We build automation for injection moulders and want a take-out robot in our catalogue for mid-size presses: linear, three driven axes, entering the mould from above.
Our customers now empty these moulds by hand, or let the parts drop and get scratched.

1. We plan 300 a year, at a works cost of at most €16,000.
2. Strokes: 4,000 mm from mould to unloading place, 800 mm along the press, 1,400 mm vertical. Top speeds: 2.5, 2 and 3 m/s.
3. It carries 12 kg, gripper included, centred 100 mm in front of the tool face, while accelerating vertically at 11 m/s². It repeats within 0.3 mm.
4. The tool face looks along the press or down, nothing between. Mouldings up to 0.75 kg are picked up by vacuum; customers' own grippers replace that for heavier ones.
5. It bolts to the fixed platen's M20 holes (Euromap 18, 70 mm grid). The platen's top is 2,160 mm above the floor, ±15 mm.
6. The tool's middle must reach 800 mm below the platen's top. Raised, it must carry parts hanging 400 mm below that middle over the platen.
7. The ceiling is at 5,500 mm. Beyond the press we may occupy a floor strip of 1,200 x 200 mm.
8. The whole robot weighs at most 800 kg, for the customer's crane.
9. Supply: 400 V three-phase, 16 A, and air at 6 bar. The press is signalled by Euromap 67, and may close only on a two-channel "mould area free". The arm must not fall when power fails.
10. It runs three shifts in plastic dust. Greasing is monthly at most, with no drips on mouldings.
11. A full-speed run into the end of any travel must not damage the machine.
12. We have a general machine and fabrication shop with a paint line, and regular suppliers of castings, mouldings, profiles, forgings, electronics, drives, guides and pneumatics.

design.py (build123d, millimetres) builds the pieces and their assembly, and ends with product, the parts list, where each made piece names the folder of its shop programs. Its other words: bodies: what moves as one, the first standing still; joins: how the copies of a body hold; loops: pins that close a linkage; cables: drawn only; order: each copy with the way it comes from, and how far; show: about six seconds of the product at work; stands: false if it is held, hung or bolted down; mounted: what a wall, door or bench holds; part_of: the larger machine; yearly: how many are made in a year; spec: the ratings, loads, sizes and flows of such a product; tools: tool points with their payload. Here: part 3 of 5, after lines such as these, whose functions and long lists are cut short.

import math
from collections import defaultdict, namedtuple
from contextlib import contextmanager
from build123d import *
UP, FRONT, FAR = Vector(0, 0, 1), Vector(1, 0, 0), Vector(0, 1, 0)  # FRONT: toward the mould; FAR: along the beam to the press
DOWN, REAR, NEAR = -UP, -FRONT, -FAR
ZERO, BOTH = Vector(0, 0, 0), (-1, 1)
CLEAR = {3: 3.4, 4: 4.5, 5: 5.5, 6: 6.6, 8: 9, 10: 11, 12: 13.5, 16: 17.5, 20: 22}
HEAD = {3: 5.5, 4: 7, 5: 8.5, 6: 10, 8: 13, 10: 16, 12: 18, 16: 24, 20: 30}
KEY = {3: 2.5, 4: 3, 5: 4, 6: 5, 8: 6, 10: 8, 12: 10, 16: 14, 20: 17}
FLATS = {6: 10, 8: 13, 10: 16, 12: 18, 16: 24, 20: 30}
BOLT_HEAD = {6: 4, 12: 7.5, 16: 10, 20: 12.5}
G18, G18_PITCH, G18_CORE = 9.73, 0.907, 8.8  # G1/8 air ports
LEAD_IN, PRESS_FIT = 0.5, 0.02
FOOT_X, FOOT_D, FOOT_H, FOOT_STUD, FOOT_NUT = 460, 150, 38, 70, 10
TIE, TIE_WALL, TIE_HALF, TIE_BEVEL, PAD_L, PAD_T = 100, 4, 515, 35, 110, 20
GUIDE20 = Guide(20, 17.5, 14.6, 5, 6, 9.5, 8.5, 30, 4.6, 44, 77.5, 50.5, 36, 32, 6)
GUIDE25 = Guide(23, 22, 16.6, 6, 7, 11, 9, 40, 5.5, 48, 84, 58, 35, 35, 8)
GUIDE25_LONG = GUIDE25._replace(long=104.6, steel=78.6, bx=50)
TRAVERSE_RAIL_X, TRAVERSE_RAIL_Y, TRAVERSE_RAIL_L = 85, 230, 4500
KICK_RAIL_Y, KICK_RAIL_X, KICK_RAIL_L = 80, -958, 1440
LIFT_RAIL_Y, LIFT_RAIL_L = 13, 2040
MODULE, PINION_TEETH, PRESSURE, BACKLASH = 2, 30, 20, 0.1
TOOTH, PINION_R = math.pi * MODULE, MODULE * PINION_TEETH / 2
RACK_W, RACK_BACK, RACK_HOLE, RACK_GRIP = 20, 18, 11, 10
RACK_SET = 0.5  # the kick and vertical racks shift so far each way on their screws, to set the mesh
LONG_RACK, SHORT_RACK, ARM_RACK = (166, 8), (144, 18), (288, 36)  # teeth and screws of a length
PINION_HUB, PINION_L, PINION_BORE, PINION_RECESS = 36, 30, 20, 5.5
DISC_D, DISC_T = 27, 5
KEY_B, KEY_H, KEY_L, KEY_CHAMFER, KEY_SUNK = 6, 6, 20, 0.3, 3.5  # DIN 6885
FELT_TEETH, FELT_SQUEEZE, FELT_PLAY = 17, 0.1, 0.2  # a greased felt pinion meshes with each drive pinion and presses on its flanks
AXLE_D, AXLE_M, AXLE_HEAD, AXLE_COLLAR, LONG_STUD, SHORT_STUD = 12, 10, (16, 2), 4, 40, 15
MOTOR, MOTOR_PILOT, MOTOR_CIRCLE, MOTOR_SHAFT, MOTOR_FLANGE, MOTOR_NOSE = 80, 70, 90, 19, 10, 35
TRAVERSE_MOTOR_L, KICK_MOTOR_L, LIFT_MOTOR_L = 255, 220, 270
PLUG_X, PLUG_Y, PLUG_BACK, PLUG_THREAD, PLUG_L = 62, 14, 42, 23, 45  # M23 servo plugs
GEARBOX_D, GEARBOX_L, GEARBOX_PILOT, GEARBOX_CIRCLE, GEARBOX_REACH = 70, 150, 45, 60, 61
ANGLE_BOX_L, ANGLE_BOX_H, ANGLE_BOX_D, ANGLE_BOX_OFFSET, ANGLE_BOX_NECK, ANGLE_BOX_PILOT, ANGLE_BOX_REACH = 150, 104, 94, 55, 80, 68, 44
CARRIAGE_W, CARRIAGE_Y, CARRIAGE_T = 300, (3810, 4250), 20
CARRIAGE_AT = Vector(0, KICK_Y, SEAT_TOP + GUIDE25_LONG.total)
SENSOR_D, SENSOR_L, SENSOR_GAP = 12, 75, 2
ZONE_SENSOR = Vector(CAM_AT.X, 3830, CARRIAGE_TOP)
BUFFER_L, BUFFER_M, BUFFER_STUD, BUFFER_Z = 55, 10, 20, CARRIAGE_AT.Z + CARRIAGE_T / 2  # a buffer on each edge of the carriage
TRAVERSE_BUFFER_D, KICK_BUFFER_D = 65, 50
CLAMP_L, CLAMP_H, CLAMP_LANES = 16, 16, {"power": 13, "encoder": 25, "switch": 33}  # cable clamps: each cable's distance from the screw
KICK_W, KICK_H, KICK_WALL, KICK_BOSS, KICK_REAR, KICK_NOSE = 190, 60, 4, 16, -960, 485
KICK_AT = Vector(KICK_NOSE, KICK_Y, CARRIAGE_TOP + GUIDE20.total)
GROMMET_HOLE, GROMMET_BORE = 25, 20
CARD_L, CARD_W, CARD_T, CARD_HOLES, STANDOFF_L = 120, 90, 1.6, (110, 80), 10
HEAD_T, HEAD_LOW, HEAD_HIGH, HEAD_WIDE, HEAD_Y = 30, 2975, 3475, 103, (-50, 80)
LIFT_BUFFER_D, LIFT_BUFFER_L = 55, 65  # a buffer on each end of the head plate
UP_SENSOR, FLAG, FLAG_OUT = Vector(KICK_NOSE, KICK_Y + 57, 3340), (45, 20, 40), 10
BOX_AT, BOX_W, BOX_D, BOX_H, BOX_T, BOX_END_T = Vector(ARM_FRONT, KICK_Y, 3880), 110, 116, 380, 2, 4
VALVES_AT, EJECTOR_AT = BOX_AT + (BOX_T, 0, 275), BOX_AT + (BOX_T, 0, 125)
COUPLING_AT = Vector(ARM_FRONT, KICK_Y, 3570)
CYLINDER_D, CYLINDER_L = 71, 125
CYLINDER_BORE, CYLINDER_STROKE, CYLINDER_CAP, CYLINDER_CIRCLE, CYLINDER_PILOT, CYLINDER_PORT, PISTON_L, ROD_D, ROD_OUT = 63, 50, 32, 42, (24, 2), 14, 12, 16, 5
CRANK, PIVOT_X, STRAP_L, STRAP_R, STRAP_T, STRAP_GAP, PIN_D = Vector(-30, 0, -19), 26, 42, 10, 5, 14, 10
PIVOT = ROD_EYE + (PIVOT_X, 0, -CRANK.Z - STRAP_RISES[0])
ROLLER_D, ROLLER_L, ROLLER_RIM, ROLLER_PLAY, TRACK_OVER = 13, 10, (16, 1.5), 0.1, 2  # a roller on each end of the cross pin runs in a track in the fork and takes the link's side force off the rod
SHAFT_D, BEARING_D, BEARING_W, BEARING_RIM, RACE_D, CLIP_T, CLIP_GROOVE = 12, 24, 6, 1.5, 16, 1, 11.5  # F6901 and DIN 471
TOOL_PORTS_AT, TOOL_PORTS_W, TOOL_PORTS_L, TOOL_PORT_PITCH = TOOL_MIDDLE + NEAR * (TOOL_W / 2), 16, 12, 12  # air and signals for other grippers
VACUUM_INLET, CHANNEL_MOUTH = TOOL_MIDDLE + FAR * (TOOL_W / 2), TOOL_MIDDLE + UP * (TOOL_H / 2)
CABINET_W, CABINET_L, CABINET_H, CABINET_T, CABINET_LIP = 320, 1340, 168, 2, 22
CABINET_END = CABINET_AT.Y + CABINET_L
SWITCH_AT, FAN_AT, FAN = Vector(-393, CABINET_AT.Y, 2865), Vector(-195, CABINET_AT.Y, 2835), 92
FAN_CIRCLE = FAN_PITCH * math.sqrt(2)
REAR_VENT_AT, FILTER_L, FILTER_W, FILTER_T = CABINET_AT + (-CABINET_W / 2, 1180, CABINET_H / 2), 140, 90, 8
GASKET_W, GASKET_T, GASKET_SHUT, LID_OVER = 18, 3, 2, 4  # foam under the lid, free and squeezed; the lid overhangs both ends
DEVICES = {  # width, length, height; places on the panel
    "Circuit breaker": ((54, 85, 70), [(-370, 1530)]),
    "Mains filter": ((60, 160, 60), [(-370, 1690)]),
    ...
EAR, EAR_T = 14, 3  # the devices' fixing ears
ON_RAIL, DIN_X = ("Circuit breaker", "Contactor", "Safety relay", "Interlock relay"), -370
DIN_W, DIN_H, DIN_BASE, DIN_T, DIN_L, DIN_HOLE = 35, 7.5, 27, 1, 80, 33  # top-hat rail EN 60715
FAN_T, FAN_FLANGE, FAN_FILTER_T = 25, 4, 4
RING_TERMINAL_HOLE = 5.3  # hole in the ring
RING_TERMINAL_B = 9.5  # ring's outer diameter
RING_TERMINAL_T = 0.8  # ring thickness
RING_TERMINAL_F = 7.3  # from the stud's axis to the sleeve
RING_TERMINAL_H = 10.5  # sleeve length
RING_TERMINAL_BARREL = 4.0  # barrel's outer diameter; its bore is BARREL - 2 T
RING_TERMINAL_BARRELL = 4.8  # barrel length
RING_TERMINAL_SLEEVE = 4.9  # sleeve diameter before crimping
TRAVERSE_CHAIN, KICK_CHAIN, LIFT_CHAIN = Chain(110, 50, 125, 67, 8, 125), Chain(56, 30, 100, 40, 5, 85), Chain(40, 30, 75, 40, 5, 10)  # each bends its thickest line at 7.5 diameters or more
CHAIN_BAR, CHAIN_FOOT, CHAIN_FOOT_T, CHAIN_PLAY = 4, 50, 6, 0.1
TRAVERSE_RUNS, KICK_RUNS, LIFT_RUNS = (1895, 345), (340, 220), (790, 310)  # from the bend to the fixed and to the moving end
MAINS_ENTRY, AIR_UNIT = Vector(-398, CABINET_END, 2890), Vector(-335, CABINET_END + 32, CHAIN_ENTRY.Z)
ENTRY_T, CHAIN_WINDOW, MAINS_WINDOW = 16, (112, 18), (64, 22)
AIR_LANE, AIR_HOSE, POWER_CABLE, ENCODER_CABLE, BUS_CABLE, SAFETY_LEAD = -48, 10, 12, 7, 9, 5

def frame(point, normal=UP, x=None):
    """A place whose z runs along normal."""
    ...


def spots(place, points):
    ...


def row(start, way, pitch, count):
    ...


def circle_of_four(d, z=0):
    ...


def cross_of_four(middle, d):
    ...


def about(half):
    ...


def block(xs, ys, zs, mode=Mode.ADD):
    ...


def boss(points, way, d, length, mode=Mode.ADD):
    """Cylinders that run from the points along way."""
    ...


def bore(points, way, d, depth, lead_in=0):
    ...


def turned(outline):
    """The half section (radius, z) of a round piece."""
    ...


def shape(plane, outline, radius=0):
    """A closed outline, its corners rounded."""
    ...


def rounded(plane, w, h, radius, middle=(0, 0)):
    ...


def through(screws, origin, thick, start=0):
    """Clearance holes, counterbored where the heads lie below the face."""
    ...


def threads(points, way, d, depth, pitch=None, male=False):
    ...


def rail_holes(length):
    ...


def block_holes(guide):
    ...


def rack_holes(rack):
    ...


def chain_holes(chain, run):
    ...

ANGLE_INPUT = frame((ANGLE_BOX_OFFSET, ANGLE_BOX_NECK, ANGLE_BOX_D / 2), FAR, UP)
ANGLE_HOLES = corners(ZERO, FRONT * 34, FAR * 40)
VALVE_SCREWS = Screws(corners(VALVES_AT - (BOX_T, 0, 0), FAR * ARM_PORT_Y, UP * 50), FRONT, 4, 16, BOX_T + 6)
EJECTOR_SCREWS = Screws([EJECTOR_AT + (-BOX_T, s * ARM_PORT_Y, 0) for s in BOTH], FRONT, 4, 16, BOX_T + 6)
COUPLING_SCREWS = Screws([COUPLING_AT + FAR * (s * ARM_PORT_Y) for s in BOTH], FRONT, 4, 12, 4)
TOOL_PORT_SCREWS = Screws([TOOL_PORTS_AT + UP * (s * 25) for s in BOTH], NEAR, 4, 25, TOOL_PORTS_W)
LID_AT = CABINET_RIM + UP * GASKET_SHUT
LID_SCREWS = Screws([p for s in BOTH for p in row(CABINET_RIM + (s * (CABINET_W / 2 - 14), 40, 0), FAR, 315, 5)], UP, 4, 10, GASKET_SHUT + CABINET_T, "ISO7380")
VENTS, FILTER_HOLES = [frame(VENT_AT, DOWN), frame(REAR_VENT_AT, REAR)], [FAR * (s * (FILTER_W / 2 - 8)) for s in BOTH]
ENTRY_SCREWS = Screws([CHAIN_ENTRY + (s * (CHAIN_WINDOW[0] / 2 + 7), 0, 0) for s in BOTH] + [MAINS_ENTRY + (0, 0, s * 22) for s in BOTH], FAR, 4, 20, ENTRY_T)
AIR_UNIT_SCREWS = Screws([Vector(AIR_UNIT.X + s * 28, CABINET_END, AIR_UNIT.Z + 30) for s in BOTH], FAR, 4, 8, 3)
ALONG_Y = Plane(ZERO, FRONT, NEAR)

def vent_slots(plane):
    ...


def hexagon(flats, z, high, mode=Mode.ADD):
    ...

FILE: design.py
def make_screw(name):
    kind, size = name.split(" M")
    m, length = (int(n) for n in size.split("x"))
    r = m / 2
    shank = [(0, -length), (r - 0.5, -length), (r, 0.5 - length)]
    head, top = {
        "ISO4762": ([(r, 0), (HEAD[m] / 2, 0), (HEAD[m] / 2, 0.9 * m), (HEAD[m] / 2 - 0.08 * m, m)], m),
        "ISO7380": ([(r, 0), (0.95 * m - 0.45 * (m > 5), 0), (0.95 * m - 0.45 * (m > 5), 0.08 * m), (0.75 * m, 0.33 * m), (0.39 * m, 0.55 * m)], 0.55 * m),
        "ISO10642": ([(r, -0.62 * m), (1.12 * m, 0)], 0),
        "ISO4017": ([(r, 0)], 0),
        "ISO4026": ([(r, 0)], 0),
    }[kind]
    with BuildPart() as screw:
        revolve(turned([*shank, *head, (0, top)]), Axis.Z)
        if kind == "ISO4017":
            hexagon(FLATS[m], 0, BOLT_HEAD[m])
        else:
            hexagon(KEY[m] if kind == "ISO4762" else 0.5 * m if kind == "ISO4026" else 0.62 * m, top, -0.55 * m if kind == "ISO4762" else -0.35 * m, Mode.SUBTRACT)
    return screw.part


def make_nut(m, high):
    with BuildPart() as nut:
        hexagon(FLATS[m], 0, high)
        bore([ZERO], UP, m, high)
    return nut.part


def make_lock_nut(m, flats, steel, high):
    with BuildPart() as nut:
        hexagon(flats, 0, steel)
        boss([ZERO], UP, flats - 0.5, high)  # the collar with the nylon ring
        bore([ZERO], UP, m, high)
    return nut.part


def make_ring(inside, outside, high):
    with BuildPart() as ring:
        boss([ZERO], UP, outside, high)
        bore([ZERO], UP, inside, high)
    return ring.part


def make_dowel(d, length):
    with BuildPart() as dowel:
        boss([ZERO], UP, d, length)
        chamfer(dowel.edges().filter_by(GeomType.CIRCLE), 0.1 * d)
    return dowel.part


def make_clinch_nut():
    with BuildPart() as nut:
        revolve(turned([(2, -0.9), (2.7, -0.9), (2.7, 0), (3.95, 0), (3.95, 2), (2, 2)]), Axis.Z)
    return nut.part


STANDOFF_M = 3  # both threads, major diameter
STANDOFF_PITCH = 0.5  # thread pitch
STANDOFF_STUD = 6  # stud length
STANDOFF_AF = 5.5  # width across flats
STANDOFF_DEPTH = 6  # female thread depth


def make_standoff():
    up, down = (Align.CENTER, Align.CENTER, Align.MIN), (Align.CENTER, Align.CENTER, Align.MAX)
    with BuildPart() as standoff:
        Cylinder(0.59 * STANDOFF_AF, STANDOFF_L, align=up)
        chamfer(standoff.edges().filter_by(GeomType.CIRCLE), 0.08 * STANDOFF_AF)  # turned ends, which cut the hexagon's corners
        with BuildSketch():
            RegularPolygon(STANDOFF_AF / 2, 6, major_radius=False, rotation=30)
        extrude(amount=STANDOFF_L, mode=Mode.INTERSECT)
        with Locations((0, 0, STANDOFF_L)):
            Cylinder(STANDOFF_M / 2, STANDOFF_DEPTH, align=down, mode=Mode.SUBTRACT)  # female thread, at its major diameter
        Cylinder(STANDOFF_M / 2 - 0.65 * STANDOFF_PITCH, 1.5 * STANDOFF_PITCH, align=down)  # undercut
        with Locations((0, 0, -1.5 * STANDOFF_PITCH)):
            Cylinder(STANDOFF_M / 2, STANDOFF_STUD - 1.5 * STANDOFF_PITCH, align=down)  # stud
        chamfer(standoff.edges().group_by(Axis.Z)[0], 0.6 * STANDOFF_PITCH)
    return standoff.part


def key_shape(z, floor):
    """A parallel key's outline along z, on the plane x = floor."""
    with BuildSketch(Plane((floor, 0, z), UP, FRONT)) as outline:
        SlotOverall(KEY_L, KEY_B)
    return outline.sketch


def make_key():
    with BuildPart() as key:
        with BuildSketch():
            SlotOverall(KEY_L, KEY_B)
        extrude(amount=KEY_H)
        chamfer(key.faces().sort_by(Axis.Z)[0].edges() + key.faces().sort_by(Axis.Z)[-1].edges(), KEY_CHAMFER)
    return key.part


def make_circlip():
    r = CLIP_GROOVE / 2
    with BuildPart() as clip:
        with BuildSketch():
            with Locations((0, 0.4)):
                Circle(r + 1.4)
            with Locations((-3.4, -r - 0.6), (3.4, -r - 0.6)):
                Circle(2)
                Circle(0.85, mode=Mode.SUBTRACT)
            Circle(r, mode=Mode.SUBTRACT)
            Rectangle(3.3, 2 * r, align=(Align.CENTER, Align.MAX), mode=Mode.SUBTRACT)
        extrude(amount=CLIP_T)
    return clip.part


def make_eye_bolt():
    with BuildPart() as eye:
        revolve(turned([(0, -27), (8, -27), (8, 0), (17.5, 0), (17.5, 6), (11, 12), (0, 12)]), Axis.Z)
        with Locations(frame((0, 0, 31.5), FAR)):
            Torus(24.5, 7)
    return eye.part


def make_buffer(d, high, m, stud):
    with BuildPart() as buffer:
        boss([ZERO], UP, d, high)
        fillet(buffer.edges().sort_by(Axis.Z)[-1], 3)
        boss([ZERO], DOWN, m, stud)
    return buffer.part


def make_grommet():
    r, lip = GROMMET_HOLE / 2, GROMMET_HOLE / 2 + 1.2
    with BuildPart() as grommet:
        revolve(turned([(GROMMET_BORE / 2, 1.5), (lip, 1.5), (lip, 0), (r, 0), (r, -KICK_WALL), (lip, -KICK_WALL), (r - 0.5, -KICK_WALL - 1.5), (GROMMET_BORE / 2, -KICK_WALL - 1.5)]), Axis.Z)
    return grommet.part

def make_cable_clamp():
    """Its two halves close over a power cable, an encoder cable and a switch's lead."""
    with BuildPart() as clamp:
        block((-6, CLAMP_LANES["switch"] + 6), about(CLAMP_L / 2), (0, CLAMP_H))
        bore([ZERO], UP, CLEAR[5], CLAMP_H)
        for x, d in zip(CLAMP_LANES.values(), (POWER_CABLE, ENCODER_CABLE, SAFETY_LEAD)):
            bore([(x, -CLAMP_L / 2, CLAMP_H / 2)], FAR, d, CLAMP_L)
    return clamp.part


def make_levelling_foot():
    with BuildPart() as foot:
        revolve(turned([(0, 0), (FOOT_D / 2, 0), (FOOT_D / 2, 7), (FOOT_D / 2 - 8, 12), (25, 24), (10, 26), (10, FOOT_H + FOOT_STUD), (0, FOOT_H + FOOT_STUD)]), Axis.Z)
        hexagon(FLATS[20], 25, FOOT_H - 27)
    return foot.part


def make_grease_nipple():
    with BuildPart() as nipple:
        revolve(turned([(1, -5), (3, -5), (3, 3), (2.2, 6), (3.25, 8), (2.2, 10.5), (1, 10.5)]), Axis.Z)
        hexagon(7, 0, 3)
        bore([ZERO], UP, 2, 3)
    return nipple.part


# ---------------------------------------------------------------- bought: guides, racks, drives
def rail_section(guide, play):
    w, n, h = guide.wide / 2 + play, guide.waist / 2 + play, guide.high
    half = [(w, -play), (w, h * 0.45), (n, h * 0.58), (n, h * 0.68), (w, h * 0.8), (w, h * 0.95 + play), (w - h * 0.05, h + play)]
    return shape(Plane.YZ, half + [(-y, z) for y, z in reversed(half)])


def make_rail(guide, length):
    with BuildPart() as rail:
        extrude(rail_section(guide, 0), length, dir=FRONT)
        with Locations(*[p + UP * guide.high for p in rail_holes(length)]):
            CounterBoreHole(guide.hole / 2, guide.head / 2, guide.sink, guide.high)
    return rail.part


def make_block(guide):
    with BuildPart() as runner:
        block(about(guide.steel / 2), about(guide.block / 2), (guide.gap, guide.total))
        chamfer(runner.edges().filter_by(Axis.X).group_by(Axis.Z)[-1], 0.6)
        block(about(guide.long / 2), about(guide.block / 2 - 0.7), (guide.gap, guide.total - 1.3))  # end caps with wipers and oil stores
        extrude(rail_section(guide, 0.15), guide.long, both=True, mode=Mode.SUBTRACT)
        bore(block_holes(guide), DOWN, guide.screw, guide.deep)
    return runner.part


def make_rack(rack):
    slope, half, root = math.tan(math.radians(PRESSURE)), (TOOTH / 2 - BACKLASH / 2) / 2, -1.25 * MODULE
    flank = [(-half + root * slope, root), (-half + MODULE * slope, MODULE), (half - MODULE * slope, MODULE), (half - root * slope, root)]
    teeth = [((k + 0.5) * TOOTH + x, y) for k in range(rack[0]) for x, y in flank]
    with BuildPart() as bar:
        extrude(shape(Plane.XY, [(0, -RACK_BACK), (0, root), *teeth, (rack[0] * TOOTH, root), (rack[0] * TOOTH, -RACK_BACK)]), RACK_W, dir=UP)
        with Locations(*[p + UP * RACK_W for p in rack_holes(rack)]):
            CounterBoreHole(2.5 + RACK_SET, 4.25 + RACK_SET, RACK_W - RACK_GRIP, RACK_W)
    return bar.part


def keyway(d, z, length):
    block((0, d / 2 + KEY_B - KEY_SUNK + 0.3), about(KEY_B / 2), (z, z + length), Mode.SUBTRACT)


def gear_outline(teeth, thick):
    """Involute teeth, so thick at the pitch circle; one points along +x."""
    pitch, step = MODULE * teeth / 2, 2 * math.pi / teeth
    base, tip, root = pitch * math.cos(math.radians(PRESSURE)), pitch + MODULE, pitch - 1.25 * MODULE

    def flank(r, middle, side):
        roll = [math.tan(a) - a for a in (math.radians(PRESSURE), math.acos(min(1, base / r)))]
        angle = middle + side * (thick / 2 / pitch + roll[0] - roll[1])
        return (r * math.cos(angle), r * math.sin(angle))

    with BuildSketch() as outline:
        with BuildLine():
            for a in (k * step for k in range(teeth)):
                for s in BOTH:
                    Line(flank(root, a, s), flank(base, a, s))
                    ThreePointArc(*[flank(r, a, s) for r in (base, pitch, tip)])
                Line(flank(tip, a, -1), flank(tip, a, 1))
                Line(flank(root, a, 1), flank(root, a + step, -1))
        make_face()
    return outline.sketch


def make_pinion():
    with BuildPart() as pinion:
        extrude(gear_outline(PINION_TEETH, (TOOTH - BACKLASH) / 2), RACK_W, dir=UP)
        boss([ZERO], UP, PINION_HUB, PINION_L)
        bore([UP * PINION_L], DOWN, PINION_BORE, PINION_L, LEAD_IN)
        bore([ZERO], UP, DISC_D + 1, PINION_RECESS)
        keyway(PINION_BORE, 0, PINION_L)
    return pinion.part


def make_felt_pinion():
    with BuildPart() as felt:
        extrude(gear_outline(FELT_TEETH, (TOOTH + BACKLASH) / 2 + FELT_SQUEEZE), RACK_W - FELT_PLAY, dir=UP)
        bore([ZERO], UP, AXLE_D + FELT_PLAY, RACK_W)
        bore([ZERO], UP, AXLE_HEAD[0] + 2 * FELT_PLAY, AXLE_HEAD[1] + FELT_PLAY)
    return felt.part


AXLE_FEEDS = {LONG_STUD: (UP * (RACK_W + AXLE_COLLAR + LONG_STUD), UP), SHORT_STUD: (ZERO, DOWN)}  # the nipple sits on the long axle's stud and on the short one's head


def make_felt_axle(stud):
    mouth, out = AXLE_FEEDS[stud]
    with BuildPart() as axle:
        boss([ZERO], UP, *AXLE_HEAD)
        boss([ZERO], UP, AXLE_D, RACK_W)
        hexagon(FLATS[AXLE_M], RACK_W, AXLE_COLLAR)
        boss([UP * (RACK_W + AXLE_COLLAR)], UP, AXLE_M, stud)
        bore([mouth], -out, 6, 7)  # M6
        bore([mouth], -out, 3, abs(mouth.Z - RACK_W / 2) + 2)
        bore([(-AXLE_D / 2, 0, RACK_W / 2)], FRONT, 2, AXLE_D)  # the grease comes out under the felt
    return axle.part


def rotor_outline(length, play):
    """Shaft, magnet core, brake or fan disc, and encoder disc."""
    r, p = MOTOR_SHAFT / 2 + play, play
    return [(0, -MOTOR_NOSE - p), (r, -MOTOR_NOSE - p), (r, 25 - p), (22 + p, 25 - p), (22 + p, length - 80 + p), (r, length - 80 + p), (r, length - 62 - p), (25 + p, length - 62 - p), (25 + p, length - 56 + p), (6 + p, length - 56 + p), (6 + p, length - 22 - p), (18 + p, length - 22 - p), (18 + p, length - 19 + p), (0, length - 19 + p)]


def sockets(length):
    return [Vector(PLUG_X, s * PLUG_Y, length - PLUG_BACK) for s in BOTH]


def make_motor(length):
    half, holes = MOTOR / 2, circle_of_four(MOTOR_CIRCLE)
    with BuildPart() as motor:
        extrude(rounded(Plane.XY, MOTOR, MOTOR, 5), length)
        chamfer(motor.faces().sort_by(Axis.Z)[-1].edges(), 3)
        with BuildSketch(Plane.XY.offset(MOTOR_FLANGE)):  # the corners are open down to the flange screws
            with GridLocations(MOTOR, MOTOR, 2, 2):
                RectangleRounded(30, 30, 7)
        extrude(amount=length, mode=Mode.SUBTRACT)
        with BuildSketch(Plane.XY.offset(28)):  # cooling ribs
            with GridLocations(MOTOR, 9, 2, 5):
                Rectangle(5, 4)
            with GridLocations(9, MOTOR, 5, 2):
                Rectangle(4, 5)
        extrude(amount=length - 90, mode=Mode.SUBTRACT)
        boss([ZERO], DOWN, MOTOR_PILOT - 0.04, 2.5)
        for p in sockets(length):  # angled sockets for power and encoder
            boss([(half - 1, p.Y, p.Z + 20)], FRONT, 22, PLUG_X - half + 1)
            boss([p], UP, 25, 33)
            boss([p], DOWN, PLUG_THREAD, 8)
        revolve(turned(rotor_outline(length, 0.1)), Axis.Z, mode=Mode.SUBTRACT)
        bore(holes, UP, CLEAR[6], MOTOR_FLANGE)
    return motor.part


def make_rotor(length):
    with BuildPart() as rotor:
        revolve(turned(rotor_outline(length, 0)), Axis.Z)
        extrude(key_shape(-20, MOTOR_SHAFT / 2 - KEY_SUNK), KEY_B)
    return rotor.part


def make_servo_plug():
    r = PLUG_THREAD / 2
    with BuildPart() as plug:
        revolve(turned([(0, -8), (r, -8), (r, 0), (13.5, 0), (13.5, -16), (12, -17), (12, -34), (8, -38), (8, -PLUG_L), (0, -PLUG_L)]), Axis.Z)
    return plug.part


HUB_D, HUB_Z = 32, (-50, -7)  # the gearboxes' input hub, from the motor's flange


def input_shaft(stem_d, stem_end):
    with BuildPart() as shaft:
        revolve(turned([(0, stem_end), (stem_d / 2, stem_end), (stem_d / 2, HUB_Z[0]), (HUB_D / 2, HUB_Z[0]), (HUB_D / 2, HUB_Z[1]), (0, HUB_Z[1])]), Axis.Z)
        bore([UP * HUB_Z[1]], DOWN, MOTOR_SHAFT, MOTOR_NOSE + HUB_Z[1], LEAD_IN)
        keyway(MOTOR_SHAFT, -MOTOR_NOSE, MOTOR_NOSE)
    return shaft.part


def motor_seat(place):
    """Pilot, threads and the room for the input hub."""
    way = -place.z_axis.direction
    bore([place.position], way, MOTOR_PILOT, 3, LEAD_IN)
    bore([place.position], way, HUB_D + 0.2, 0.2 - HUB_Z[0])
    bore(spots(place, circle_of_four(MOTOR_CIRCLE)), way, 6, 13)


def output_shaft(reach, wheel_d, wheel_z):
    end, shoulder = PINION_RECESS + 0.5 - reach, PINION_L - reach
    with BuildPart() as shaft:
        r = PINION_BORE / 2
        revolve(turned([(0, end), (r - LEAD_IN, end), (r, end + LEAD_IN), (r, shoulder), (12.5, shoulder), (12.5, wheel_z[0]), (wheel_d / 2, wheel_z[0]), (wheel_d / 2, wheel_z[1]), (0, wheel_z[1])]), Axis.Z)
        extrude(key_shape((end + shoulder) / 2, r - KEY_SUNK), KEY_B, mode=Mode.SUBTRACT)
        bore([UP * end], UP, 6, 16)
    return shaft.part


PLANET_D, PLANET_Z, WHEEL_D, WHEEL_Z, WORM_D = 54, (55, 90), 92, (35, 59), 17.6


def make_gearbox():
    r = GEARBOX_D / 2
    with BuildPart() as housing:
        revolve(turned([(0, -8), (GEARBOX_PILOT / 2 - 0.52, -8), (GEARBOX_PILOT / 2 - 0.02, -7.5), (GEARBOX_PILOT / 2 - 0.02, 0), (r, 0), (r, 50), (r - 1, 51), (r - 1, 94), (r, 95), (r, GEARBOX_L - 32), (MOTOR / 2 - 1, GEARBOX_L - 20), (0, GEARBOX_L - 20)]), Axis.Z)
        extrude(rounded(Plane.XY.offset(GEARBOX_L), MOTOR, MOTOR, 5), -20)
        motor_seat(frame(UP * GEARBOX_L))
        bore([DOWN * 8], UP, 25.2, GEARBOX_L)
        bore([UP * (PLANET_Z[0] - 0.2)], UP, PLANET_D + 2, PLANET_Z[1] - PLANET_Z[0] + 0.4)
        bore(circle_of_four(GEARBOX_CIRCLE), UP, 5, 12)
    return housing.part


def make_angle_gearbox():
    half = ANGLE_BOX_H / 2
    with BuildPart() as housing:
        extrude(rounded(Plane.XY, ANGLE_BOX_L, ANGLE_BOX_H, 14, (ANGLE_BOX_L / 2 - 50, 0)), ANGLE_BOX_D)
        chamfer(housing.faces().sort_by(Axis.Z)[-1].edges(), 3)
        boss([UP * ANGLE_BOX_D], UP, 62, 5)  # bearing cover
        boss([ZERO], DOWN, ANGLE_BOX_PILOT - 0.04, 8)
        boss([ANGLE_INPUT.position], NEAR, MOTOR - 4, ANGLE_BOX_NECK - half + 8)
        extrude(rounded(Plane(ANGLE_INPUT), MOTOR, MOTOR, 5), -16)
        motor_seat(ANGLE_INPUT)
        bore([ANGLE_INPUT.position], NEAR, WORM_D + 0.2, ANGLE_BOX_NECK + 35.2)
        bore([DOWN * 8], UP, 25.2, WHEEL_Z[0] + 8)
        bore([UP * (WHEEL_Z[0] - 0.2)], UP, WHEEL_D + 1, WHEEL_Z[1] - WHEEL_Z[0] + 0.4)
        bore(ANGLE_HOLES, UP, CLEAR[6], ANGLE_BOX_D)
    return housing.part


# ---------------------------------------------------------------- bought: energy chains
def chain_sides(outline, pivots, chain):
    for s in BOTH:
        extrude(outline.moved(Pos(0, 0, s * chain.inner / 2)), chain.plate, dir=UP * s)
        faces = [(x, y, s * (chain.inner / 2 + chain.plate)) for x, y in pivots]
        bore(faces, DOWN * s, chain.high - 8, 1)
        bore(faces, DOWN * s, 7, chain.plate)


def make_chain_run(chain, run):
    r, half = chain.radius, chain.high / 2
    pivots = [(-k * chain.pitch, -r) for k in range(int((run - CHAIN_FOOT) / chain.pitch) + 1)]
    with BuildSketch() as side:
        Circle(r + half)
        with Locations((0, half - r)):
            Rectangle(2 * r, 2 * r, align=(Align.MIN, Align.MAX), mode=Mode.INTERSECT)
            Rectangle(run, chain.high, align=(Align.MAX, Align.MAX))
        with Locations(*[(x - 0.45 * chain.pitch, half - r) for x, _ in pivots[:-1]]):
            Rectangle(5, 14, mode=Mode.SUBTRACT)
    with BuildPart() as links:
        chain_sides(side.sketch, pivots, chain)
        with Locations(*[(x - 0.7 * chain.pitch, y + s * (half - CHAIN_BAR / 2), 0) for x, y in pivots[:-1] for s in BOTH]):
            Box(0.3 * chain.pitch, CHAIN_BAR, chain.inner)
        block((-run, CHAIN_FOOT - run), (-r - half, CHAIN_FOOT_T - r - half), about(chain.inner / 2))  # the end link's foot
        bore(chain_holes(chain, run), FAR, 4, CHAIN_FOOT_T)
    return links.part


def make_chain_bend(chain):
    r, half = chain.radius, chain.high / 2
    step = math.degrees(chain.pitch / r)
    with BuildSketch() as side:
        Circle(r + half)
        Circle(r - half, mode=Mode.SUBTRACT)
        with Locations((half, 0)):
            Rectangle(2 * r, 2 * (r - half - CHAIN_PLAY), align=(Align.MIN, Align.CENTER), mode=Mode.INTERSECT)
        with Locations((-chain.lap, half - r + CHAIN_PLAY)):
            Rectangle(chain.lap + 2 * half, 3, align=(Align.MIN, Align.MIN))
        with PolarLocations(r + half, 1):
            Rectangle(14, 5, mode=Mode.SUBTRACT)
    with BuildPart() as links:
        chain_sides(side.sketch, [(r * math.cos(math.radians(step / 2)), s * r * math.sin(math.radians(step / 2))) for s in BOTH], chain)
        for radius, angles in ((r - half + CHAIN_BAR / 2, (-step, 0, step)), (r + half - CHAIN_BAR / 2 - 0.5, (-step / 2, step / 2))):
            with Locations(*[Rot(0, 0, a) * Pos(radius, 0, 0) for a in angles]):
                Box(CHAIN_BAR - 1, 0.3 * chain.pitch, chain.inner)
    return links.part


# ---------------------------------------------------------------- bought: pneumatics and wrist bearings
PORT_WAY, REED_WAY = FRONT.rotate(Axis.Z, 135), FRONT.rotate(Axis.Z, 108)
FRONT_PORT = PORT_WAY * (CYLINDER_D / 2 - 1.5) + DOWN * (CYLINDER_L - CYLINDER_PORT)  # the rear port lies on the axis
REED, REED_BAND, REED_Z = (5, 5, 20), (0.5, 8), (42, 86)


def make_cylinder():
    """Hangs from z = 0, the rod comes out below."""
    room = CYLINDER_STROKE + PISTON_L
    with BuildPart() as body:
        boss([ZERO], DOWN, CYLINDER_D, CYLINDER_L)
        chamfer(body.edges().filter_by(GeomType.CIRCLE), 1)
        boss([DOWN * CYLINDER_L], DOWN, *CYLINDER_PILOT)
        bore(cross_of_four(ZERO, CYLINDER_CIRCLE), DOWN, 6, 16)
        bore(cross_of_four(DOWN * CYLINDER_L, CYLINDER_CIRCLE), UP, 6, 16)
        bore([DOWN * (CYLINDER_CAP - 0.2)], DOWN, CYLINDER_BORE + 0.1, room + 0.4)
        bore([DOWN * CYLINDER_CAP], DOWN, ROD_D + 0.1, CYLINDER_L)
        bore([ZERO], DOWN, G18, 7.5)
        bore([FRONT_PORT], PORT_WAY, 17, 2)
        bore([FRONT_PORT], -PORT_WAY, G18, 7.5)
    return body.part


def make_piston():
    """Drawn in."""
    end = CYLINDER_L + ROD_OUT
    with BuildPart() as piston:
        boss([DOWN * CYLINDER_CAP], DOWN, CYLINDER_BORE, PISTON_L)
        boss([DOWN * CYLINDER_CAP], DOWN, ROD_D, end - CYLINDER_CAP)
        bore([DOWN * end], UP, ROD_END_TH, 18)
    return piston.part


def make_reed_switch():
    """On a band round the cylinder's barrel."""
    with BuildPart() as switch:
        boss([DOWN * (REED_BAND[1] / 2)], UP, CYLINDER_D + 2 * REED_BAND[0], REED_BAND[1])
        block((0, CYLINDER_D / 2 + REED[0]), about(REED[1] / 2), about(REED[2] / 2))
        boss([(CYLINDER_D / 2 + REED[0] / 2, 0, 0)], FAR, REED[0] - 1, 2 * REED[1])  # the screw that draws the band tight
        bore([DOWN * REED[2]], UP, CYLINDER_D, 2 * REED[2])
    return switch.part


def make_guide_roller():
    with BuildPart() as roller:
        boss([ZERO], UP, ROLLER_D, ROLLER_L)
        boss([ZERO], UP, *ROLLER_RIM)
        bore([ZERO], UP, PIN_D + 0.04, ROLLER_L)
    return roller.part


ROD_END_D = 10  # bore in the ball (H7)
ROD_END_TH = 10  # thread
ROD_END_PITCH = 1.5  # thread pitch
ROD_END_B = 14  # ball width
ROD_END_C = 10.5  # eye width
ROD_END_HEAD = 28  # eye diameter
ROD_END_BALL = 19.05  # ball diameter
ROD_END_H = 48  # ball's centre to the end of the stud
ROD_END_TL = 29  # thread length


def make_rod_end():
    with BuildPart() as body:
        with Locations(Location((0, 0, 0), (90, 0, 0))):
            Cylinder(ROD_END_HEAD / 2, ROD_END_C)
        fillet(body.edges().filter_by(GeomType.CIRCLE), ROD_END_C * 0.15)
        with BuildSketch(Plane.XZ):  # half of the neck and stud, turned about z
            with BuildLine():
                Polyline((0, -ROD_END_BALL / 4 - ROD_END_HEAD / 4), (ROD_END_TH * 0.58, -ROD_END_BALL / 4 - ROD_END_HEAD / 4), (ROD_END_TH * 0.56, -ROD_END_HEAD / 2 - ROD_END_PITCH), (ROD_END_TH / 2, ROD_END_TL - ROD_END_H), (ROD_END_TH / 2, ROD_END_PITCH - ROD_END_H), (ROD_END_TH / 2 - ROD_END_PITCH * 0.7, -ROD_END_H), (0, -ROD_END_H), close=True)
            make_face()
        revolve(axis=Axis.Z)
        with Locations(Location((0, ROD_END_C / 2, 0), (90, 0, 0)), Location((0, -ROD_END_C / 2, 0), (90, 0, 0))):
            Cylinder(ROD_END_BALL * 0.35 + ROD_END_HEAD * 0.15, ROD_END_C * 0.1, mode=Mode.SUBTRACT)  # the race lies a little below the eye's faces
        Sphere(ROD_END_BALL / 2 + 0.03, mode=Mode.SUBTRACT)
    return body.part


def make_rod_end_ball():
    with BuildPart() as ball:
        Sphere(ROD_END_BALL / 2)
        Box(ROD_END_BALL, ROD_END_B, ROD_END_BALL, mode=Mode.INTERSECT)
        with Locations(Location((0, 0, 0), (90, 0, 0))):
            Cylinder(ROD_END_D / 2, ROD_END_B, mode=Mode.SUBTRACT)
    return ball.part


def make_bearing_outer():
    r = BEARING_D / 2
    with BuildPart() as ring:
        revolve(turned([(RACE_D / 2 + 0.1, 0), (r + 1.25, 0), (r + 1.25, BEARING_RIM), (r, BEARING_RIM), (r, BEARING_W - 0.3), (r - 0.3, BEARING_W), (RACE_D / 2 + 0.1, BEARING_W)]), Axis.Z)
    return ring.part


ELBOW_AXIS, ELBOW_REACH, FITTING_AXIS, FITTING_REACH = 14, 21, 15, 23.5


def make_elbow():
    with BuildPart() as elbow:
        boss([ZERO], DOWN, G18, 6)
        hexagon(13, 0, 5)
        boss([ZERO], UP, 12.8, ELBOW_AXIS + 7)
        boss([UP * ELBOW_AXIS], FRONT, 12, ELBOW_REACH)
        bore([(ELBOW_REACH, 0, ELBOW_AXIS)], REAR, 6, ELBOW_REACH)
        bore([DOWN * 6], UP, 4.2, ELBOW_AXIS + 8)
    return elbow.part


STRAIGHT_H = 19


def make_straight_fitting():
    with BuildPart() as fitting:
        boss([ZERO], DOWN, G18, 6)
        hexagon(13, 0, 5)
        boss([ZERO], UP, 11.8, STRAIGHT_H)
        bore([UP * STRAIGHT_H], DOWN, 6, 16)
        bore([DOWN * 6], UP, 4.2, STRAIGHT_H)
    return fitting.part


def make_fitting():
    with BuildPart() as fitting:
        boss([ZERO], DOWN, G18, 6)
        hexagon(13, 0, 5)
        boss([ZERO], UP, 12.8, FITTING_AXIS)
        boss([(-7.5, 0, FITTING_AXIS)], FRONT, 15, FITTING_REACH + 7.5)
        bore([(FITTING_REACH, 0, FITTING_AXIS)], REAR, 8, 18.5)
        bore([(FITTING_REACH, 0, FITTING_AXIS)], REAR, 6.2, FITTING_REACH + 3)
        bore([DOWN * 6], UP, 5.6, FITTING_AXIS + 6)
    return fitting.part


def make_taper_plug():
    with BuildPart() as plug:
        revolve(turned([(0, -8), (3.4, -8), (4, -7.4), (4, 0), (0, 0)]), Axis.Z)
        hexagon(4, 0, -4, Mode.SUBTRACT)
    return plug.part


def make_suction_cup():
    with BuildPart() as cup:
        revolve(turned([(0, -5), (6.8, -5), (6.8, -9.8), (14.9, -13.3), (20, -18.3), (20, -19), (13.2, -15.3), (0, -15.3)]), Axis.Z)
        hexagon(14, 0, -5)
        boss([ZERO], UP, G18, 7.5)
        bore([UP * 7.5], DOWN, 4, 25)
    return cup.part


VACUUM_OUTLET, FLIP_OUTLETS, GRIPPER_OUTLETS = Vector(20, -20, -70), [Vector(32, y, -70) for y in (6, -6)], [Vector(17, y, -70) for y in (-5, 5)]
VALVE_INLETS = [Vector(56, y, -70) for y in (8, 30)]
EJECTOR_PORT, COUPLING_HALF = Vector(20, -20, 43), 35


def make_valve_terminal():
    """Valve slices for flip, vacuum and gripper on a manifold; the ports and the plug look down."""
    with BuildPart() as valves:
        block((0, 6), about(45), about(60))
        block((0, 40), about(30), about(60))
        for z in (-39, 0, 39):
            block((40, 72), about(42), (z - 11, z + 11))
        boss([VACUUM_OUTLET, *FLIP_OUTLETS], UP, 11, 10)
        boss(GRIPPER_OUTLETS, UP, 9, 10)
        boss(VALVE_INLETS, UP, 16, 20)
        through(VALVE_SCREWS, VALVES_AT, 6, BOX_T)
        for s in BOTH:
            block((6, 72), (s * 30, s * 45), (-60, -44), Mode.SUBTRACT)
            block((6, 72), (s * 30, s * 45), (44, 60), Mode.SUBTRACT)
    return valves.part


def make_ejector():
    with BuildPart() as ejector:
        block((0, 6), about(45), about(10))
        block((0, 12), (-31, -9), about(10))
        block((10, 90), (-31, -9), about(35))
        boss([EJECTOR_PORT], DOWN, 14, 2 * EJECTOR_PORT.Z)
        boss([(70, EJECTOR_PORT.Y, 35)], UP, 18, 25)  # silencer
        through(EJECTOR_SCREWS, EJECTOR_AT, 6, BOX_T)
    return ejector.part


def make_coupling():
    with BuildPart() as coupling:
        block((0, 4), about(45), about(10))
        block((0, 25), about(10), about(10))
        boss([(25, 0, -COUPLING_HALF)], UP, 20, 2 * COUPLING_HALF)
        bore([(25, 0, -COUPLING_HALF)], UP, 8, 2 * COUPLING_HALF)
        through(COUPLING_SCREWS, COUPLING_AT, 4)
    return coupling.part


TOOL_PORTS = row(Vector(-TOOL_PORTS_L, -TOOL_PORTS_W / 2, -1.5 * TOOL_PORT_PITCH), UP, TOOL_PORT_PITCH / 2, 3)  # its two tubes and its lead come in near the pivot


def make_tool_coupling():
    """Two air sockets and a socket for part sensors, which look sideways."""
    mouths = row(Vector(-TOOL_PORTS_L / 4, -TOOL_PORTS_W - 8, -TOOL_PORT_PITCH), UP, TOOL_PORT_PITCH, 3)
    with BuildPart() as coupling:
        block((-TOOL_PORTS_L, TOOL_PORTS_L / 2 - 1), (-TOOL_PORTS_W, 0), about(31))
        boss(mouths, FAR, 10, 8)
        bore(mouths, FAR, 6, 12)
        through(TOOL_PORT_SCREWS, TOOL_PORTS_AT, TOOL_PORTS_W)
    return coupling.part


def make_air_unit():
    wall = CABINET_END - AIR_UNIT.Y
    with BuildPart() as unit:
        revolve(turned([(0, -165), (5, -165), (5, -152), (15, -146), (20, -130), (20, 0), (16, 20), (16, 38), (14, 40), (14, 68), (0, 68)]), Axis.Z)  # bowl and knob
        block(about(21), about(21), about(21))
        block(about(10), (wall, 0), (0, 20))
        block(about(35), (wall, wall + 3), (0, 38))
        boss([REAR * 21], REAR, 40, 14)  # gauge
        boss([FRONT * 21], FRONT, 16, 8)
        boss([FAR * 21], FAR, 16, 8)
        through(AIR_UNIT_SCREWS, AIR_UNIT, 3)
    return unit.part


# ---------------------------------------------------------------- bought: electrics
def make_sensor():
    with BuildPart() as sensor:
        boss([ZERO], UP, SENSOR_D, SENSOR_L)
        chamfer(sensor.edges().filter_by(GeomType.CIRCLE), 1)
    return sensor.part


def make_device(name, fins=0, terminals=0):
    """A cabinet unit that clips on a rail or has two fixing ears; terminals or plugs on top, cooling fins along both sides."""
    w, length, high = DEVICES[name][0]
    with BuildPart() as device:
        block(about(w / 2), about(length / 2), (0, high - 10))
        for s in BOTH:
            block(about(w / 2 - 2), (s * (length / 2 - 4), s * (length / 2 - 24)), (0, high))
        block(about(w / 2 - 5), about(length / 2 - 30), (0, high - 5))
        if terminals:
            with Locations((0, 0, high)):
                with GridLocations((w - 4) / terminals, length - 28, terminals, 2):
                    Cylinder(2.5, 6, mode=Mode.SUBTRACT)
        if fins:
            with Locations((0, 0, high / 2 - 5)):
                with GridLocations(w, (length - 20) / fins, 2, fins):
                    Box(12, 5, high - 20, mode=Mode.SUBTRACT)
        if name in ON_RAIL:
            block(about(w), about(length), (0, 2), Mode.SUBTRACT)
            for s in BOTH:  # a sprung latch hooks under each flange
                extrude(shape(Plane.YZ, [(0, 2), (s * (DIN_W / 2 + 0.5), 2), (s * (DIN_W / 2 - 0.6), 5), (s * (DIN_W / 2 - 0.6), DIN_H - DIN_T), (s * DIN_W / 2, DIN_H - DIN_T), (s * DIN_W / 2, DIN_H), (0, DIN_H)]), w, both=True, mode=Mode.SUBTRACT)
                block(about(w), (s * (DIN_W / 2 - 1), s * DIN_W / 2), (DIN_H, 22), Mode.SUBTRACT)
                block(about(w), (s * (DIN_W / 2 + 2), s * (DIN_W / 2 + 3)), (0, 22), Mode.SUBTRACT)
        else:
            block(about(min(w / 2, 20)), about(length / 2 + EAR), (0, EAR_T))
            bore([FAR * (s * (length + EAR) / 2) for s in BOTH], UP, CLEAR[4], EAR_T)
    return device.part


def make_din_rail():
    with BuildPart() as rail:
        block(about(DIN_L / 2), about(DIN_BASE / 2), (0, DIN_H))
        block(about(DIN_L / 2), about(DIN_W / 2), (DIN_H - DIN_T, DIN_H))
        block(about(DIN_L), about(DIN_BASE / 2 - DIN_T), (DIN_T, DIN_H), Mode.SUBTRACT)
        bore([FRONT * (s * DIN_HOLE) for s in BOTH], UP, CLEAR[4], DIN_T)
    return rail.part


def make_earth_stud():
    with BuildPart() as stud:
        revolve(turned([(0, 0), (2.5, 0), (2.5, 11.4), (1.9, 12), (0, 12)]), Axis.Z)
    return stud.part


def make_ring_terminal():
    with BuildPart() as terminal:
        with BuildSketch():
            Circle(RING_TERMINAL_B / 2)
            with Locations((RING_TERMINAL_F / 2 - 0.1, 0)):
                Rectangle(RING_TERMINAL_F - 0.2, 0.85 * RING_TERMINAL_BARREL)  # the neck, which runs into the barrel
            Circle(RING_TERMINAL_HOLE / 2, mode=Mode.SUBTRACT)
        extrude(amount=RING_TERMINAL_T)
        with BuildSketch(Plane.YZ.offset(RING_TERMINAL_F - 0.8)):
            with Locations((0, RING_TERMINAL_BARREL / 2)):
                Circle(RING_TERMINAL_BARREL / 2)
                Circle(RING_TERMINAL_BARREL / 2 - RING_TERMINAL_T, mode=Mode.SUBTRACT)
        extrude(amount=RING_TERMINAL_BARRELL)
    return terminal.part


def make_terminal_sleeve():
    with BuildPart() as sleeve:
        with BuildSketch(Plane.YZ.offset(RING_TERMINAL_F)):
            with Locations((0, RING_TERMINAL_BARREL / 2)):
                Circle(RING_TERMINAL_SLEEVE / 2)
                Circle(RING_TERMINAL_BARREL / 2 + 0.03, mode=Mode.SUBTRACT)
        extrude(amount=RING_TERMINAL_H)
        fillet(sleeve.edges().filter_by(GeomType.CIRCLE).group_by(Axis.X)[-1].sort_by(SortBy.RADIUS)[-1], 0.2)
    return sleeve.part


def make_fan():
    with BuildPart() as fan:
        for z in (0, FAN_T - FAN_FLANGE):
            extrude(rounded(Plane.XY.offset(z), FAN, FAN, 6), FAN_FLANGE)
        boss([ZERO], UP, FAN - 1, FAN_T)
        bore([ZERO], UP, FAN - 3.8, FAN_T)
        boss([UP * 2], UP, 34, FAN_T - 2)
        with Locations(*[Rot(0, 0, a) * Pos(0, 0, FAN_T - 1.5) for a in (45, 135)]):
            Box(FAN, 4, 3)
        with Locations(*[Rot(0, 0, k * 360 / 7) * Pos(29, 0, 11) * Rot(35, 0, 0) for k in range(7)]):
            Box(27, 18, 1.5)
        bore(circle_of_four(FAN_CIRCLE), UP, 4.3, FAN_T)
    return fan.part


def make_fan_filter():
    with BuildPart() as holder:
        extrude(rounded(Plane.XY, FAN, FAN, 6), FAN_FILTER_T)
        bore([ZERO], UP, FAN - 4, FAN_FILTER_T)
        bore(circle_of_four(FAN_CIRCLE), UP, CLEAR[4], FAN_FILTER_T)
    return holder.part


def make_vent_filter():
    with BuildPart() as louvre:
        extrude(rounded(Plane.XY, FILTER_L, FILTER_W, 6), FILTER_T)
        extrude(vent_slots(Plane.XY), FILTER_T, mode=Mode.SUBTRACT)
        bore(FILTER_HOLES, UP, CLEAR[4], FILTER_T)
    return louvre.part


def make_lid_gasket():
    wide, long = CABINET_W - 4 * CABINET_T, CABINET_L + 2 * LID_OVER
    with BuildPart() as gasket:
        with BuildSketch():
            with Locations((0, CABINET_L / 2)):
                RectangleRounded(wide, long, 4)
                Rectangle(wide - 2 * GASKET_W, long - 2 * GASKET_W, mode=Mode.SUBTRACT)
        extrude(amount=-GASKET_T)
        through(LID_SCREWS, LID_AT, GASKET_T, GASKET_SHUT - GASKET_T)
    return gasket.part


SWITCH_HOLES = [Vector(s * 18, 0, s * 18) for s in BOTH]


def make_main_switch():
    with BuildPart() as switch:
        block(about(24), (0, 12), about(24))
        block(about(21), (12, 62), about(26))
        bore(SWITCH_HOLES, FAR, 4, 9)
        bore([ZERO], FAR, 8.1, 12)
    return switch.part


def make_switch_plate():
    with BuildPart() as plate:
        extrude(rounded(ALONG_Y, 54, 54, 5), 4)
        bore([ZERO], NEAR, 8.1, 4)
        bore(SWITCH_HOLES, NEAR, CLEAR[4], 4)
    return plate.part


def make_switch_handle():
    with BuildPart() as handle:
        boss([NEAR * 4.2], NEAR, 38, 8)
        extrude(rounded(ALONG_Y.offset(4.2), 11, 38, 4), 24)
        boss([NEAR * 4.2], FAR, 8, 18)
    return handle.part


def cable_entry(at, lanes, window, wide, high):
    with BuildPart() as entry:
        extrude(rounded(ALONG_Y, wide, high, 5), -ENTRY_T)
        extrude(rounded(ALONG_Y, window[0] - 0.6, window[1] - 0.6, 4), 2 * CABINET_T)  # lines the wall's window
        for x, d in lanes.values():
            bore([(x, -2 * CABINET_T, 0)], FAR, d + 0.2, ENTRY_T + 2 * CABINET_T)
        bore([p - at for p in ENTRY_SCREWS.points if (p - at).length < wide], FAR, CLEAR[4], ENTRY_T)
    return entry.part


# ---------------------------------------------------------------- the pieces
STEEL, SHEET, ALUMINIUM, EXTRUDED, BENT = "mild steel S235", "steel DC01", "aluminium 6061-T6", "aluminium 6063-T6", "aluminium 5052-H32"
PALE, DARK, GREY, BLACK, RED, ANODISED = "#dfe1e3 paint", "#3b3f47 paint", "#7d8087 paint", "#26272a paint", "#a3202f plastic", "#2b2c30 anodised aluminium"
MADE = {
    **dict.fromkeys(["Adapter plate", "Riser base", "Riser shell", "Riser gusset", "Riser top"], (STEEL, "#585b62 paint")),
    **dict.fromkeys(["Tie", "Foot pad", "Leg shoe", "Leg", "Apex plate", "Post", "Saddle"], (STEEL, DARK)),
    **dict.fromkeys(["Socket front half", "Socket rear half"], (ALUMINIUM, PALE)),
    **dict.fromkeys(["Beam", "Rail seat", "Rack seat", "Rail edge", "Rack edge"], (STEEL, PALE)),
    **dict.fromkeys(["Riser nut bar", "Saddle nut bar", "Stop nut plate", "Arm flag", "Link strap"], (STEEL, "zinc steel")),
    **dict.fromkeys(["Cabinet", "Cabinet near end", "Cabinet far end", "Cabinet lid", "Mounting panel", "Chain tray"], (SHEET, PALE)),
    **dict.fromkeys(["Zone cam", "Chain carrier", "Chain arm", "Head chain bracket"], (STEEL, BLACK)),
    **dict.fromkeys(["Arm chain bracket", "Loop guard"], (STEEL, GREY)),
    **dict.fromkeys(["Traverse stop", "Carriage", "Drive plate", "Drive bracket", "Kick stop", "Head plate", "Gear plate", "Arm top plate", "Arm bottom plate", "Wrist flange", "Wrist fork"], (ALUMINIUM, ANODISED)),
    **dict.fromkeys(["Hood", "Hood front", "Hood frame", "Hood chain bracket"], (BENT, PALE)),
    **dict.fromkeys(["Valve box", "Valve box top", "Valve box floor"], (BENT, GREY)),
    **dict.fromkeys(["Hood cap", "Valve cover"], ("ABS", RED)),
    **dict.fromkeys(["Pivot shaft", "Distance ring", "Pinion disc"], ("free-cutting steel 11SMnPb30", "blackened steel")),
    "Tool plate": (ALUMINIUM, "aluminium"),
    "Beam cap": (SHEET, "#55565c paint"),
    "Kick tail plate": (BENT, BLACK),
    "Kick beam": (EXTRUDED, PALE),
    "Arm profile": (EXTRUDED, "#4a4b54 anodised aluminium"),
    **dict.fromkeys(["Lubricant chamber", "Kick tray", "Lift tray"], ("acetal (POM)", "black plastic")),
    "IO card": ("FR4", "green"),
}
PLANNED_THREADS = {"Foot pad": threads([ZERO], UP, 20, PAD_T), "Carriage": threads([ZONE_SENSOR - CARRIAGE_AT], DOWN, SENSOR_D, CARRIAGE_T, 1), "Head plate": threads([UP_SENSOR - KICK_AT], FRONT, SENSOR_D, HEAD_T, 1), "Tool plate": threads([CHANNEL_MOUTH - PIVOT], DOWN, 8, 11, 1)}


def unit(name, material, finish, grams=None, tapped=None):
    return {"bought": name, "material": material, "finish": finish, **({"grams": grams} if grams else {}), **({"threads": tapped} if tapped else {})}


def guide_set(name, guide, length, kn, rail_grams, block_grams):
    sold = f"profile rail and carriages {guide.wide if guide is GUIDE20 else 25}, {length} long, {kn} kN, with wipers and oil stores"
    return {f"{name} rail": unit(sold, "bearing steel", "blackened steel", rail_grams), f"{name} block": unit(sold, "bearing steel", "ground steel", block_grams, threads(block_holes(guide), DOWN, guide.screw, guide.deep))}


def motor_set(name, sold, length, grams):
    return {f"{name} motor": unit(sold, "aluminium", BLACK, grams, threads(sockets(length), DOWN, PLUG_THREAD, 8, 1, True)), f"{name} rotor": unit(sold, "steel", "steel")}


def chain_set(name, chain, runs):
    sold = f"energy chain {chain.inner} x {chain.high - 2 * CHAIN_BAR}, R{chain.radius}, end links with brass inserts and strain-relief combs"
    feet = [threads(chain_holes(chain, run), FAR, 4, CHAIN_FOOT_T) for run in runs]
    return {f"{name} chain {part}": unit(sold, "PA6-GF30", "black plastic", None, holes) for part, holes in (("fixed run", feet[0]), ("bend", None), ("moving run", feet[1]))}


def crash_buffer(d, joules, high=BUFFER_L, travel=30):
    return unit(f"elastomer end buffer {d} x {high} on a steel base, stud M{BUFFER_M} x {BUFFER_STUD}, {joules} J over {travel} mm", "rubber", "black rubber", None, threads([ZERO], DOWN, BUFFER_M, BUFFER_STUD, male=True))

def felt_axle(stud):
    mouth, out = AXLE_FEEDS[stud]
    return unit(LUBRICATOR, "steel", "zinc steel", None, threads([UP * (RACK_W + AXLE_COLLAR)], UP, AXLE_M, stud, male=True) + threads([mouth], -out, 6, 7))


def shaft_thread(reach):
    return threads([UP * (PINION_RECESS + 0.5 - reach)], UP, 6, 16)


def air_thread(way, length):
    return threads([ZERO], way, G18, length, G18_PITCH, True)


LUBRICATOR = "felt lubricating pinion, module 2, 17 teeth, on a drilled axle M10"
SERVO = "at 3000 rpm, 5000 rpm at most, absolute encoder, 24 V spring brake 9 N m"
PLANETARY = "planetary gearbox 5:1, size 70, 40 N m, 64 N m peak, lip seal, for an 80 motor flange"
ANGLED = "right-angle hypoid gearbox 5:1, offset 55, 75 N m, lip seal, for an 80 motor flange"
ISOLATOR = "load-break switch 3-pole, 400 V 25 A, panel mount, with neutral and earth terminals and a lockable handle"
AIR_CYLINDER = "round air cylinder 63 x 50, tapped end faces, axial rear port, self-adjusting air cushions 3.4 J, magnetic piston, inside thread M10"
ROD_END, BEARING = "rod end M10, male, right-hand, bore 10, 14 kN", "flanged ball bearing F6901-2RS C3, 12 x 24 x 6"
CRIMP_RING = "crimp ring terminal M5, blue, 1.5-2.5 mm2"
PINION_SCREW = unit("countersunk socket screw ISO 10642 M6 x 16, 10.9, with a locking patch to DIN 267-28", "bolt steel 23MnB4", "blackened steel", None, threads([DOWN * 3.7], DOWN, 6, 12.3, male=True))
BOUGHT = {
    **guide_set("Traverse", GUIDE25_LONG, TRAVERSE_RAIL_L, 32.7, 14450, 690),
    **guide_set("Kick", GUIDE20, KICK_RAIL_L, 17.8, 3180, 300),
    **guide_set("Lift", GUIDE25, LIFT_RAIL_L, 26.5, 6550, 510),
    **{name: unit(f"rack, module 2, 20 x 20, {teeth} teeth, drilled, hardened and ground", "steel C45", "blackened steel") for name, (teeth, _) in (("Long rack", LONG_RACK), ("Short rack", SHORT_RACK), ("Arm rack", ARM_RACK))},
    "Pinion": unit("spur pinion, module 2, 30 teeth, bore 20 with keyway, hardened and ground", "case-hardening steel 16MnCr5", "ground steel"),
    "Pinion key": unit("parallel key DIN6885 A 6 x 6 x 20, steel C45", "steel C45", "bright steel", 5.29),
    "Felt pinion": unit(LUBRICATOR, "felt", "#c9b26b felt"),
    "Long felt axle": felt_axle(LONG_STUD),
    "Short felt axle": felt_axle(SHORT_STUD),
    "Grease nipple": unit("grease nipple DIN 71412 A, M6", "steel", "zinc steel", None, threads([ZERO], DOWN, 6, 5, male=True)),
    **motor_set("Traverse", f"servo motor 400 V 1 kW, 3.2 N m {SERVO}", TRAVERSE_MOTOR_L, 2900),
    **motor_set("Kick", f"servo motor 400 V 750 W, 2.4 N m {SERVO}", KICK_MOTOR_L, 2400),
    **motor_set("Lift", f"servo motor 400 V 1.5 kW, 4.8 N m {SERVO}", LIFT_MOTOR_L, 3200),
    "Servo plug": unit("keyed circular plug M23, 630 V 20 A", "zinc", "nickel", 70, threads([ZERO], DOWN, PLUG_THREAD, 8, 1)),
    "Gearbox": unit(PLANETARY, "aluminium", BLACK, 1500, threads(circle_of_four(GEARBOX_CIRCLE), UP, 5, 12) + threads(circle_of_four(MOTOR_CIRCLE, GEARBOX_L), DOWN, 6, 13)),
    "Gearbox input": unit(PLANETARY, "steel", "steel"),
    "Gearbox output": unit(PLANETARY, "steel", "steel", None, shaft_thread(GEARBOX_REACH)),
    "Angle gearbox": unit(ANGLED, "aluminium", BLACK, 2900, threads(spots(ANGLE_INPUT, circle_of_four(MOTOR_CIRCLE)), NEAR, 6, 13)),
    "Angle gearbox input": unit(ANGLED, "steel", "steel"),
    "Angle gearbox output": unit(ANGLED, "steel", "steel", None, shaft_thread(ANGLE_BOX_REACH)),
    **chain_set("Traverse", TRAVERSE_CHAIN, TRAVERSE_RUNS),
    **chain_set("Kick", KICK_CHAIN, KICK_RUNS),
    **chain_set("Lift", LIFT_CHAIN, LIFT_RUNS),
    "Traverse buffer": crash_buffer(TRAVERSE_BUFFER_D, 470),
    "Kick buffer": crash_buffer(KICK_BUFFER_D, 200),
    "Lift buffer": crash_buffer(LIFT_BUFFER_D, 320, LIFT_BUFFER_L, 35),
    "Eye bolt": unit("eye bolt DIN580 M16, 700 kg, steel C15E", "forged steel C15E", "blackened steel", 273, threads([ZERO], DOWN, 16, 27, male=True)),
    "Levelling foot": unit("machine foot M20 x 70, cast base 150, 2500 kg", "cast iron", BLACK, None, threads([UP * (FOOT_H - 2)], UP, 20, FOOT_STUD + 2, male=True)),
    "Grommet": unit("rubber grommet, hole 25, wall 4, bore 20", "rubber", "black rubber"),
    "Cable clamp": unit("split cable clamp for cables of 12, 7 and 5 mm, one screw M5", "PA6", "black plastic"),
    "Proximity switch": unit("inductive safety switch M12 x 1, 24 V, two pulse-tested outputs, on when damped", "brass", "nickel", 40, threads([ZERO], UP, SENSOR_D, SENSOR_L, 1, True)),
    "Standoff": unit("male-female hexagon standoff M3 x 10 + 6, 5.5 across flats, brass", "brass", "brass", 2.23, threads([DOWN * 0.75], DOWN, STANDOFF_M, STANDOFF_STUD - 0.75, male=True) + threads([UP * STANDOFF_L], DOWN, STANDOFF_M, STANDOFF_DEPTH)),
    "Flip cylinder": unit(AIR_CYLINDER, "aluminium", ANODISED, 830, threads([ZERO], DOWN, G18, 7.5, G18_PITCH) + threads([FRONT_PORT], -PORT_WAY, G18, 7.5, G18_PITCH) + threads(cross_of_four(ZERO, CYLINDER_CIRCLE), DOWN, 6, 16) + threads(cross_of_four(DOWN * CYLINDER_L, CYLINDER_CIRCLE), UP, 6, 16)),
    "Flip piston": unit(AIR_CYLINDER, "stainless steel", "stainless steel", 240, threads([DOWN * (CYLINDER_L + ROD_OUT)], UP, ROD_END_TH, 18)),
    "Reed switch": unit("reed switch for round cylinders, 24 V, on a band clamp with its screw", "PA6", "black plastic"),
    "Rod end": unit(ROD_END, "zinc steel", "zinc steel", 37.1, threads([DOWN * ROD_END_H], UP, ROD_END_TH, ROD_END_TL, male=True)),
    "Rod end ball": unit(ROD_END, "bearing steel", "chrome", 16.9),
    "Bearing outer ring": unit(BEARING, "bearing steel", "ground steel"),
    "Bearing inner ring": unit(BEARING, "bearing steel", "ground steel"),
    "Crank bush": unit("polymer plain bush 10 x 12 x 12, bore E10 once pressed into H7", "PA6-GF30", "dark grey plastic"),
    "Guide roller": unit("flanged sintered bronze bush 10 x 13 x 10, flange 16 x 1.5, oil-soaked", "sintered bronze", "bronze"),
    "Circlip": {**unit("shaft circlip DIN 471 12 x 1, groove 11.5 x 1.1", "spring steel", "blackened steel"), "flexible": True},
    "Elbow fitting": unit("push-in elbow G1/8, 6 mm tube, swivelling, 10 bar", "brass", "nickel", None, air_thread(DOWN, 6)),
    "Straight fitting": unit("straight push-in fitting G1/8, 6 mm tube, 10 bar", "brass", "nickel", None, air_thread(DOWN, 6)),
    "Vacuum fitting": unit("push-in elbow G1/8, 8 mm tube, swivelling, 10 bar", "brass", "nickel", None, air_thread(DOWN, 6)),
    "Taper plug": unit("taper screw plug DIN906 M8x1, steel, hexagon socket 4, coated with sealant", "mild steel S235", "blackened steel", 2.5, threads([ZERO], DOWN, 8, 8, 1, True)),
    "Suction cup": unit("vacuum suction cup 40 mm, flat, silicone, G1/8 male, 42 N", "silicone", "translucent white", 15, air_thread(UP, 7.5)),
    "Valve terminal": unit("valve terminal 24 V, one 5/3 solenoid valve with a double pilot check and two one-way throttles, two bistable 5/2, multipole plug, inputs for switches", "aluminium", "aluminium", 900),
    "Vacuum ejector": unit("vacuum ejector with blow-off pulse, vacuum switch 24 V and silencer", "PA6", "dark grey plastic", 180),
    "Hose coupling": unit("bulkhead quick coupling, 8 mm tube, on a bracket", "aluminium", "aluminium"),
    "Tool coupling": unit("tool coupling block: two self-closing air sockets for 4 mm tube, one four-pole M8 socket", "aluminium", "aluminium"),
    "Air unit": unit("air filter regulator G1/4 with shut-off valve, gauge, pressure switch 24 V and bracket, 10 bar", "PC", "light grey plastic", 480),
    "Main switch": unit(ISOLATOR, "PA6 V0", "light grey plastic", 160, threads(SWITCH_HOLES, FAR, 4, 9)),
    **dict.fromkeys(["Switch plate", "Switch handle"], unit(ISOLATOR, "PA6", "black plastic")),
    "Fan": unit("axial fan 92 x 92 x 25, 24 V 3 W, 87 m3/h", "PBT-GF30", "black plastic", 85),
    "Fan filter": unit("filter frame with mat, 92 x 92", "ABS", "black plastic"),
    "Vent filter": unit("louvred inlet filter with mat, 140 x 90", "ABS", "light grey plastic"),
    "Lid gasket": unit("self-adhesive EPDM foam tape 18 x 3", "foam", "black rubber"),
    "DIN rail": unit("top-hat rail EN 60715, 35 x 7.5, 80 long", "galvanised steel", "zinc steel"),
    "Ring terminal": unit(CRIMP_RING, "copper, tinned", "tin", 0.76),
    "Terminal sleeve": unit(CRIMP_RING, "pvc", "blue plastic", 0.09),
    "Circuit breaker": unit("circuit breaker 3-pole, 400 V C16 A", "PA6 V0", "light grey plastic", 350),
    "Mains filter": unit("mains filter, three-phase 400 V 16 A", "aluminium", "zinc steel", 900),
    "Contactor": unit("safety contactor 3-pole, 400 V 18 A, coil 24 V, mirror contact", "PA6 V0", "dark grey plastic", 450),
    "Safety relay": unit("safety relay, two channels, 24 V, delayed outputs", "PA6 V0", "yellow plastic", 220),
    "Interlock relay": unit("safety relay, 24 V, two two-channel inputs of which either releases, force-guided contacts", "PA6 V0", "yellow plastic", 220),
    "Power supply": unit("enclosed power supply 24 V 150 W, 6.5 A, 159 x 97 x 30, fused, on its brackets", "aluminium", "aluminium", 480),
    "Terminal strip": unit("terminal strip 500 V 24 A with earth bar and fuses for the 24 V branches", "PA6 V0", "grey plastic", 350),
    "Braking resistor": unit("braking resistor 100 ohm 300 W with thermal cut-out", "aluminium", "aluminium", 680),
    "Controller": unit("robot controller 24 V with Euromap 67 press interface and bus master", "aluminium", "#3d5a80 paint", 1200),
    "Servo amplifier": unit("servo amplifier 400 V, 6 A, 18 A peak, DC link terminals, brake chopper, safe torque off, 24 V brake output", "aluminium", "dark grey plastic", 2400),
    "Chain cable entry": unit("split cable entry frame with strain relief, 9 cables, IP54", "PA6", "black plastic"),
    "Mains cable entry": unit("split cable entry frame with strain relief, 5 cables, IP54", "PA6", "black plastic"),
    "Foot nut": {"bought": "ISO4035 M20"},
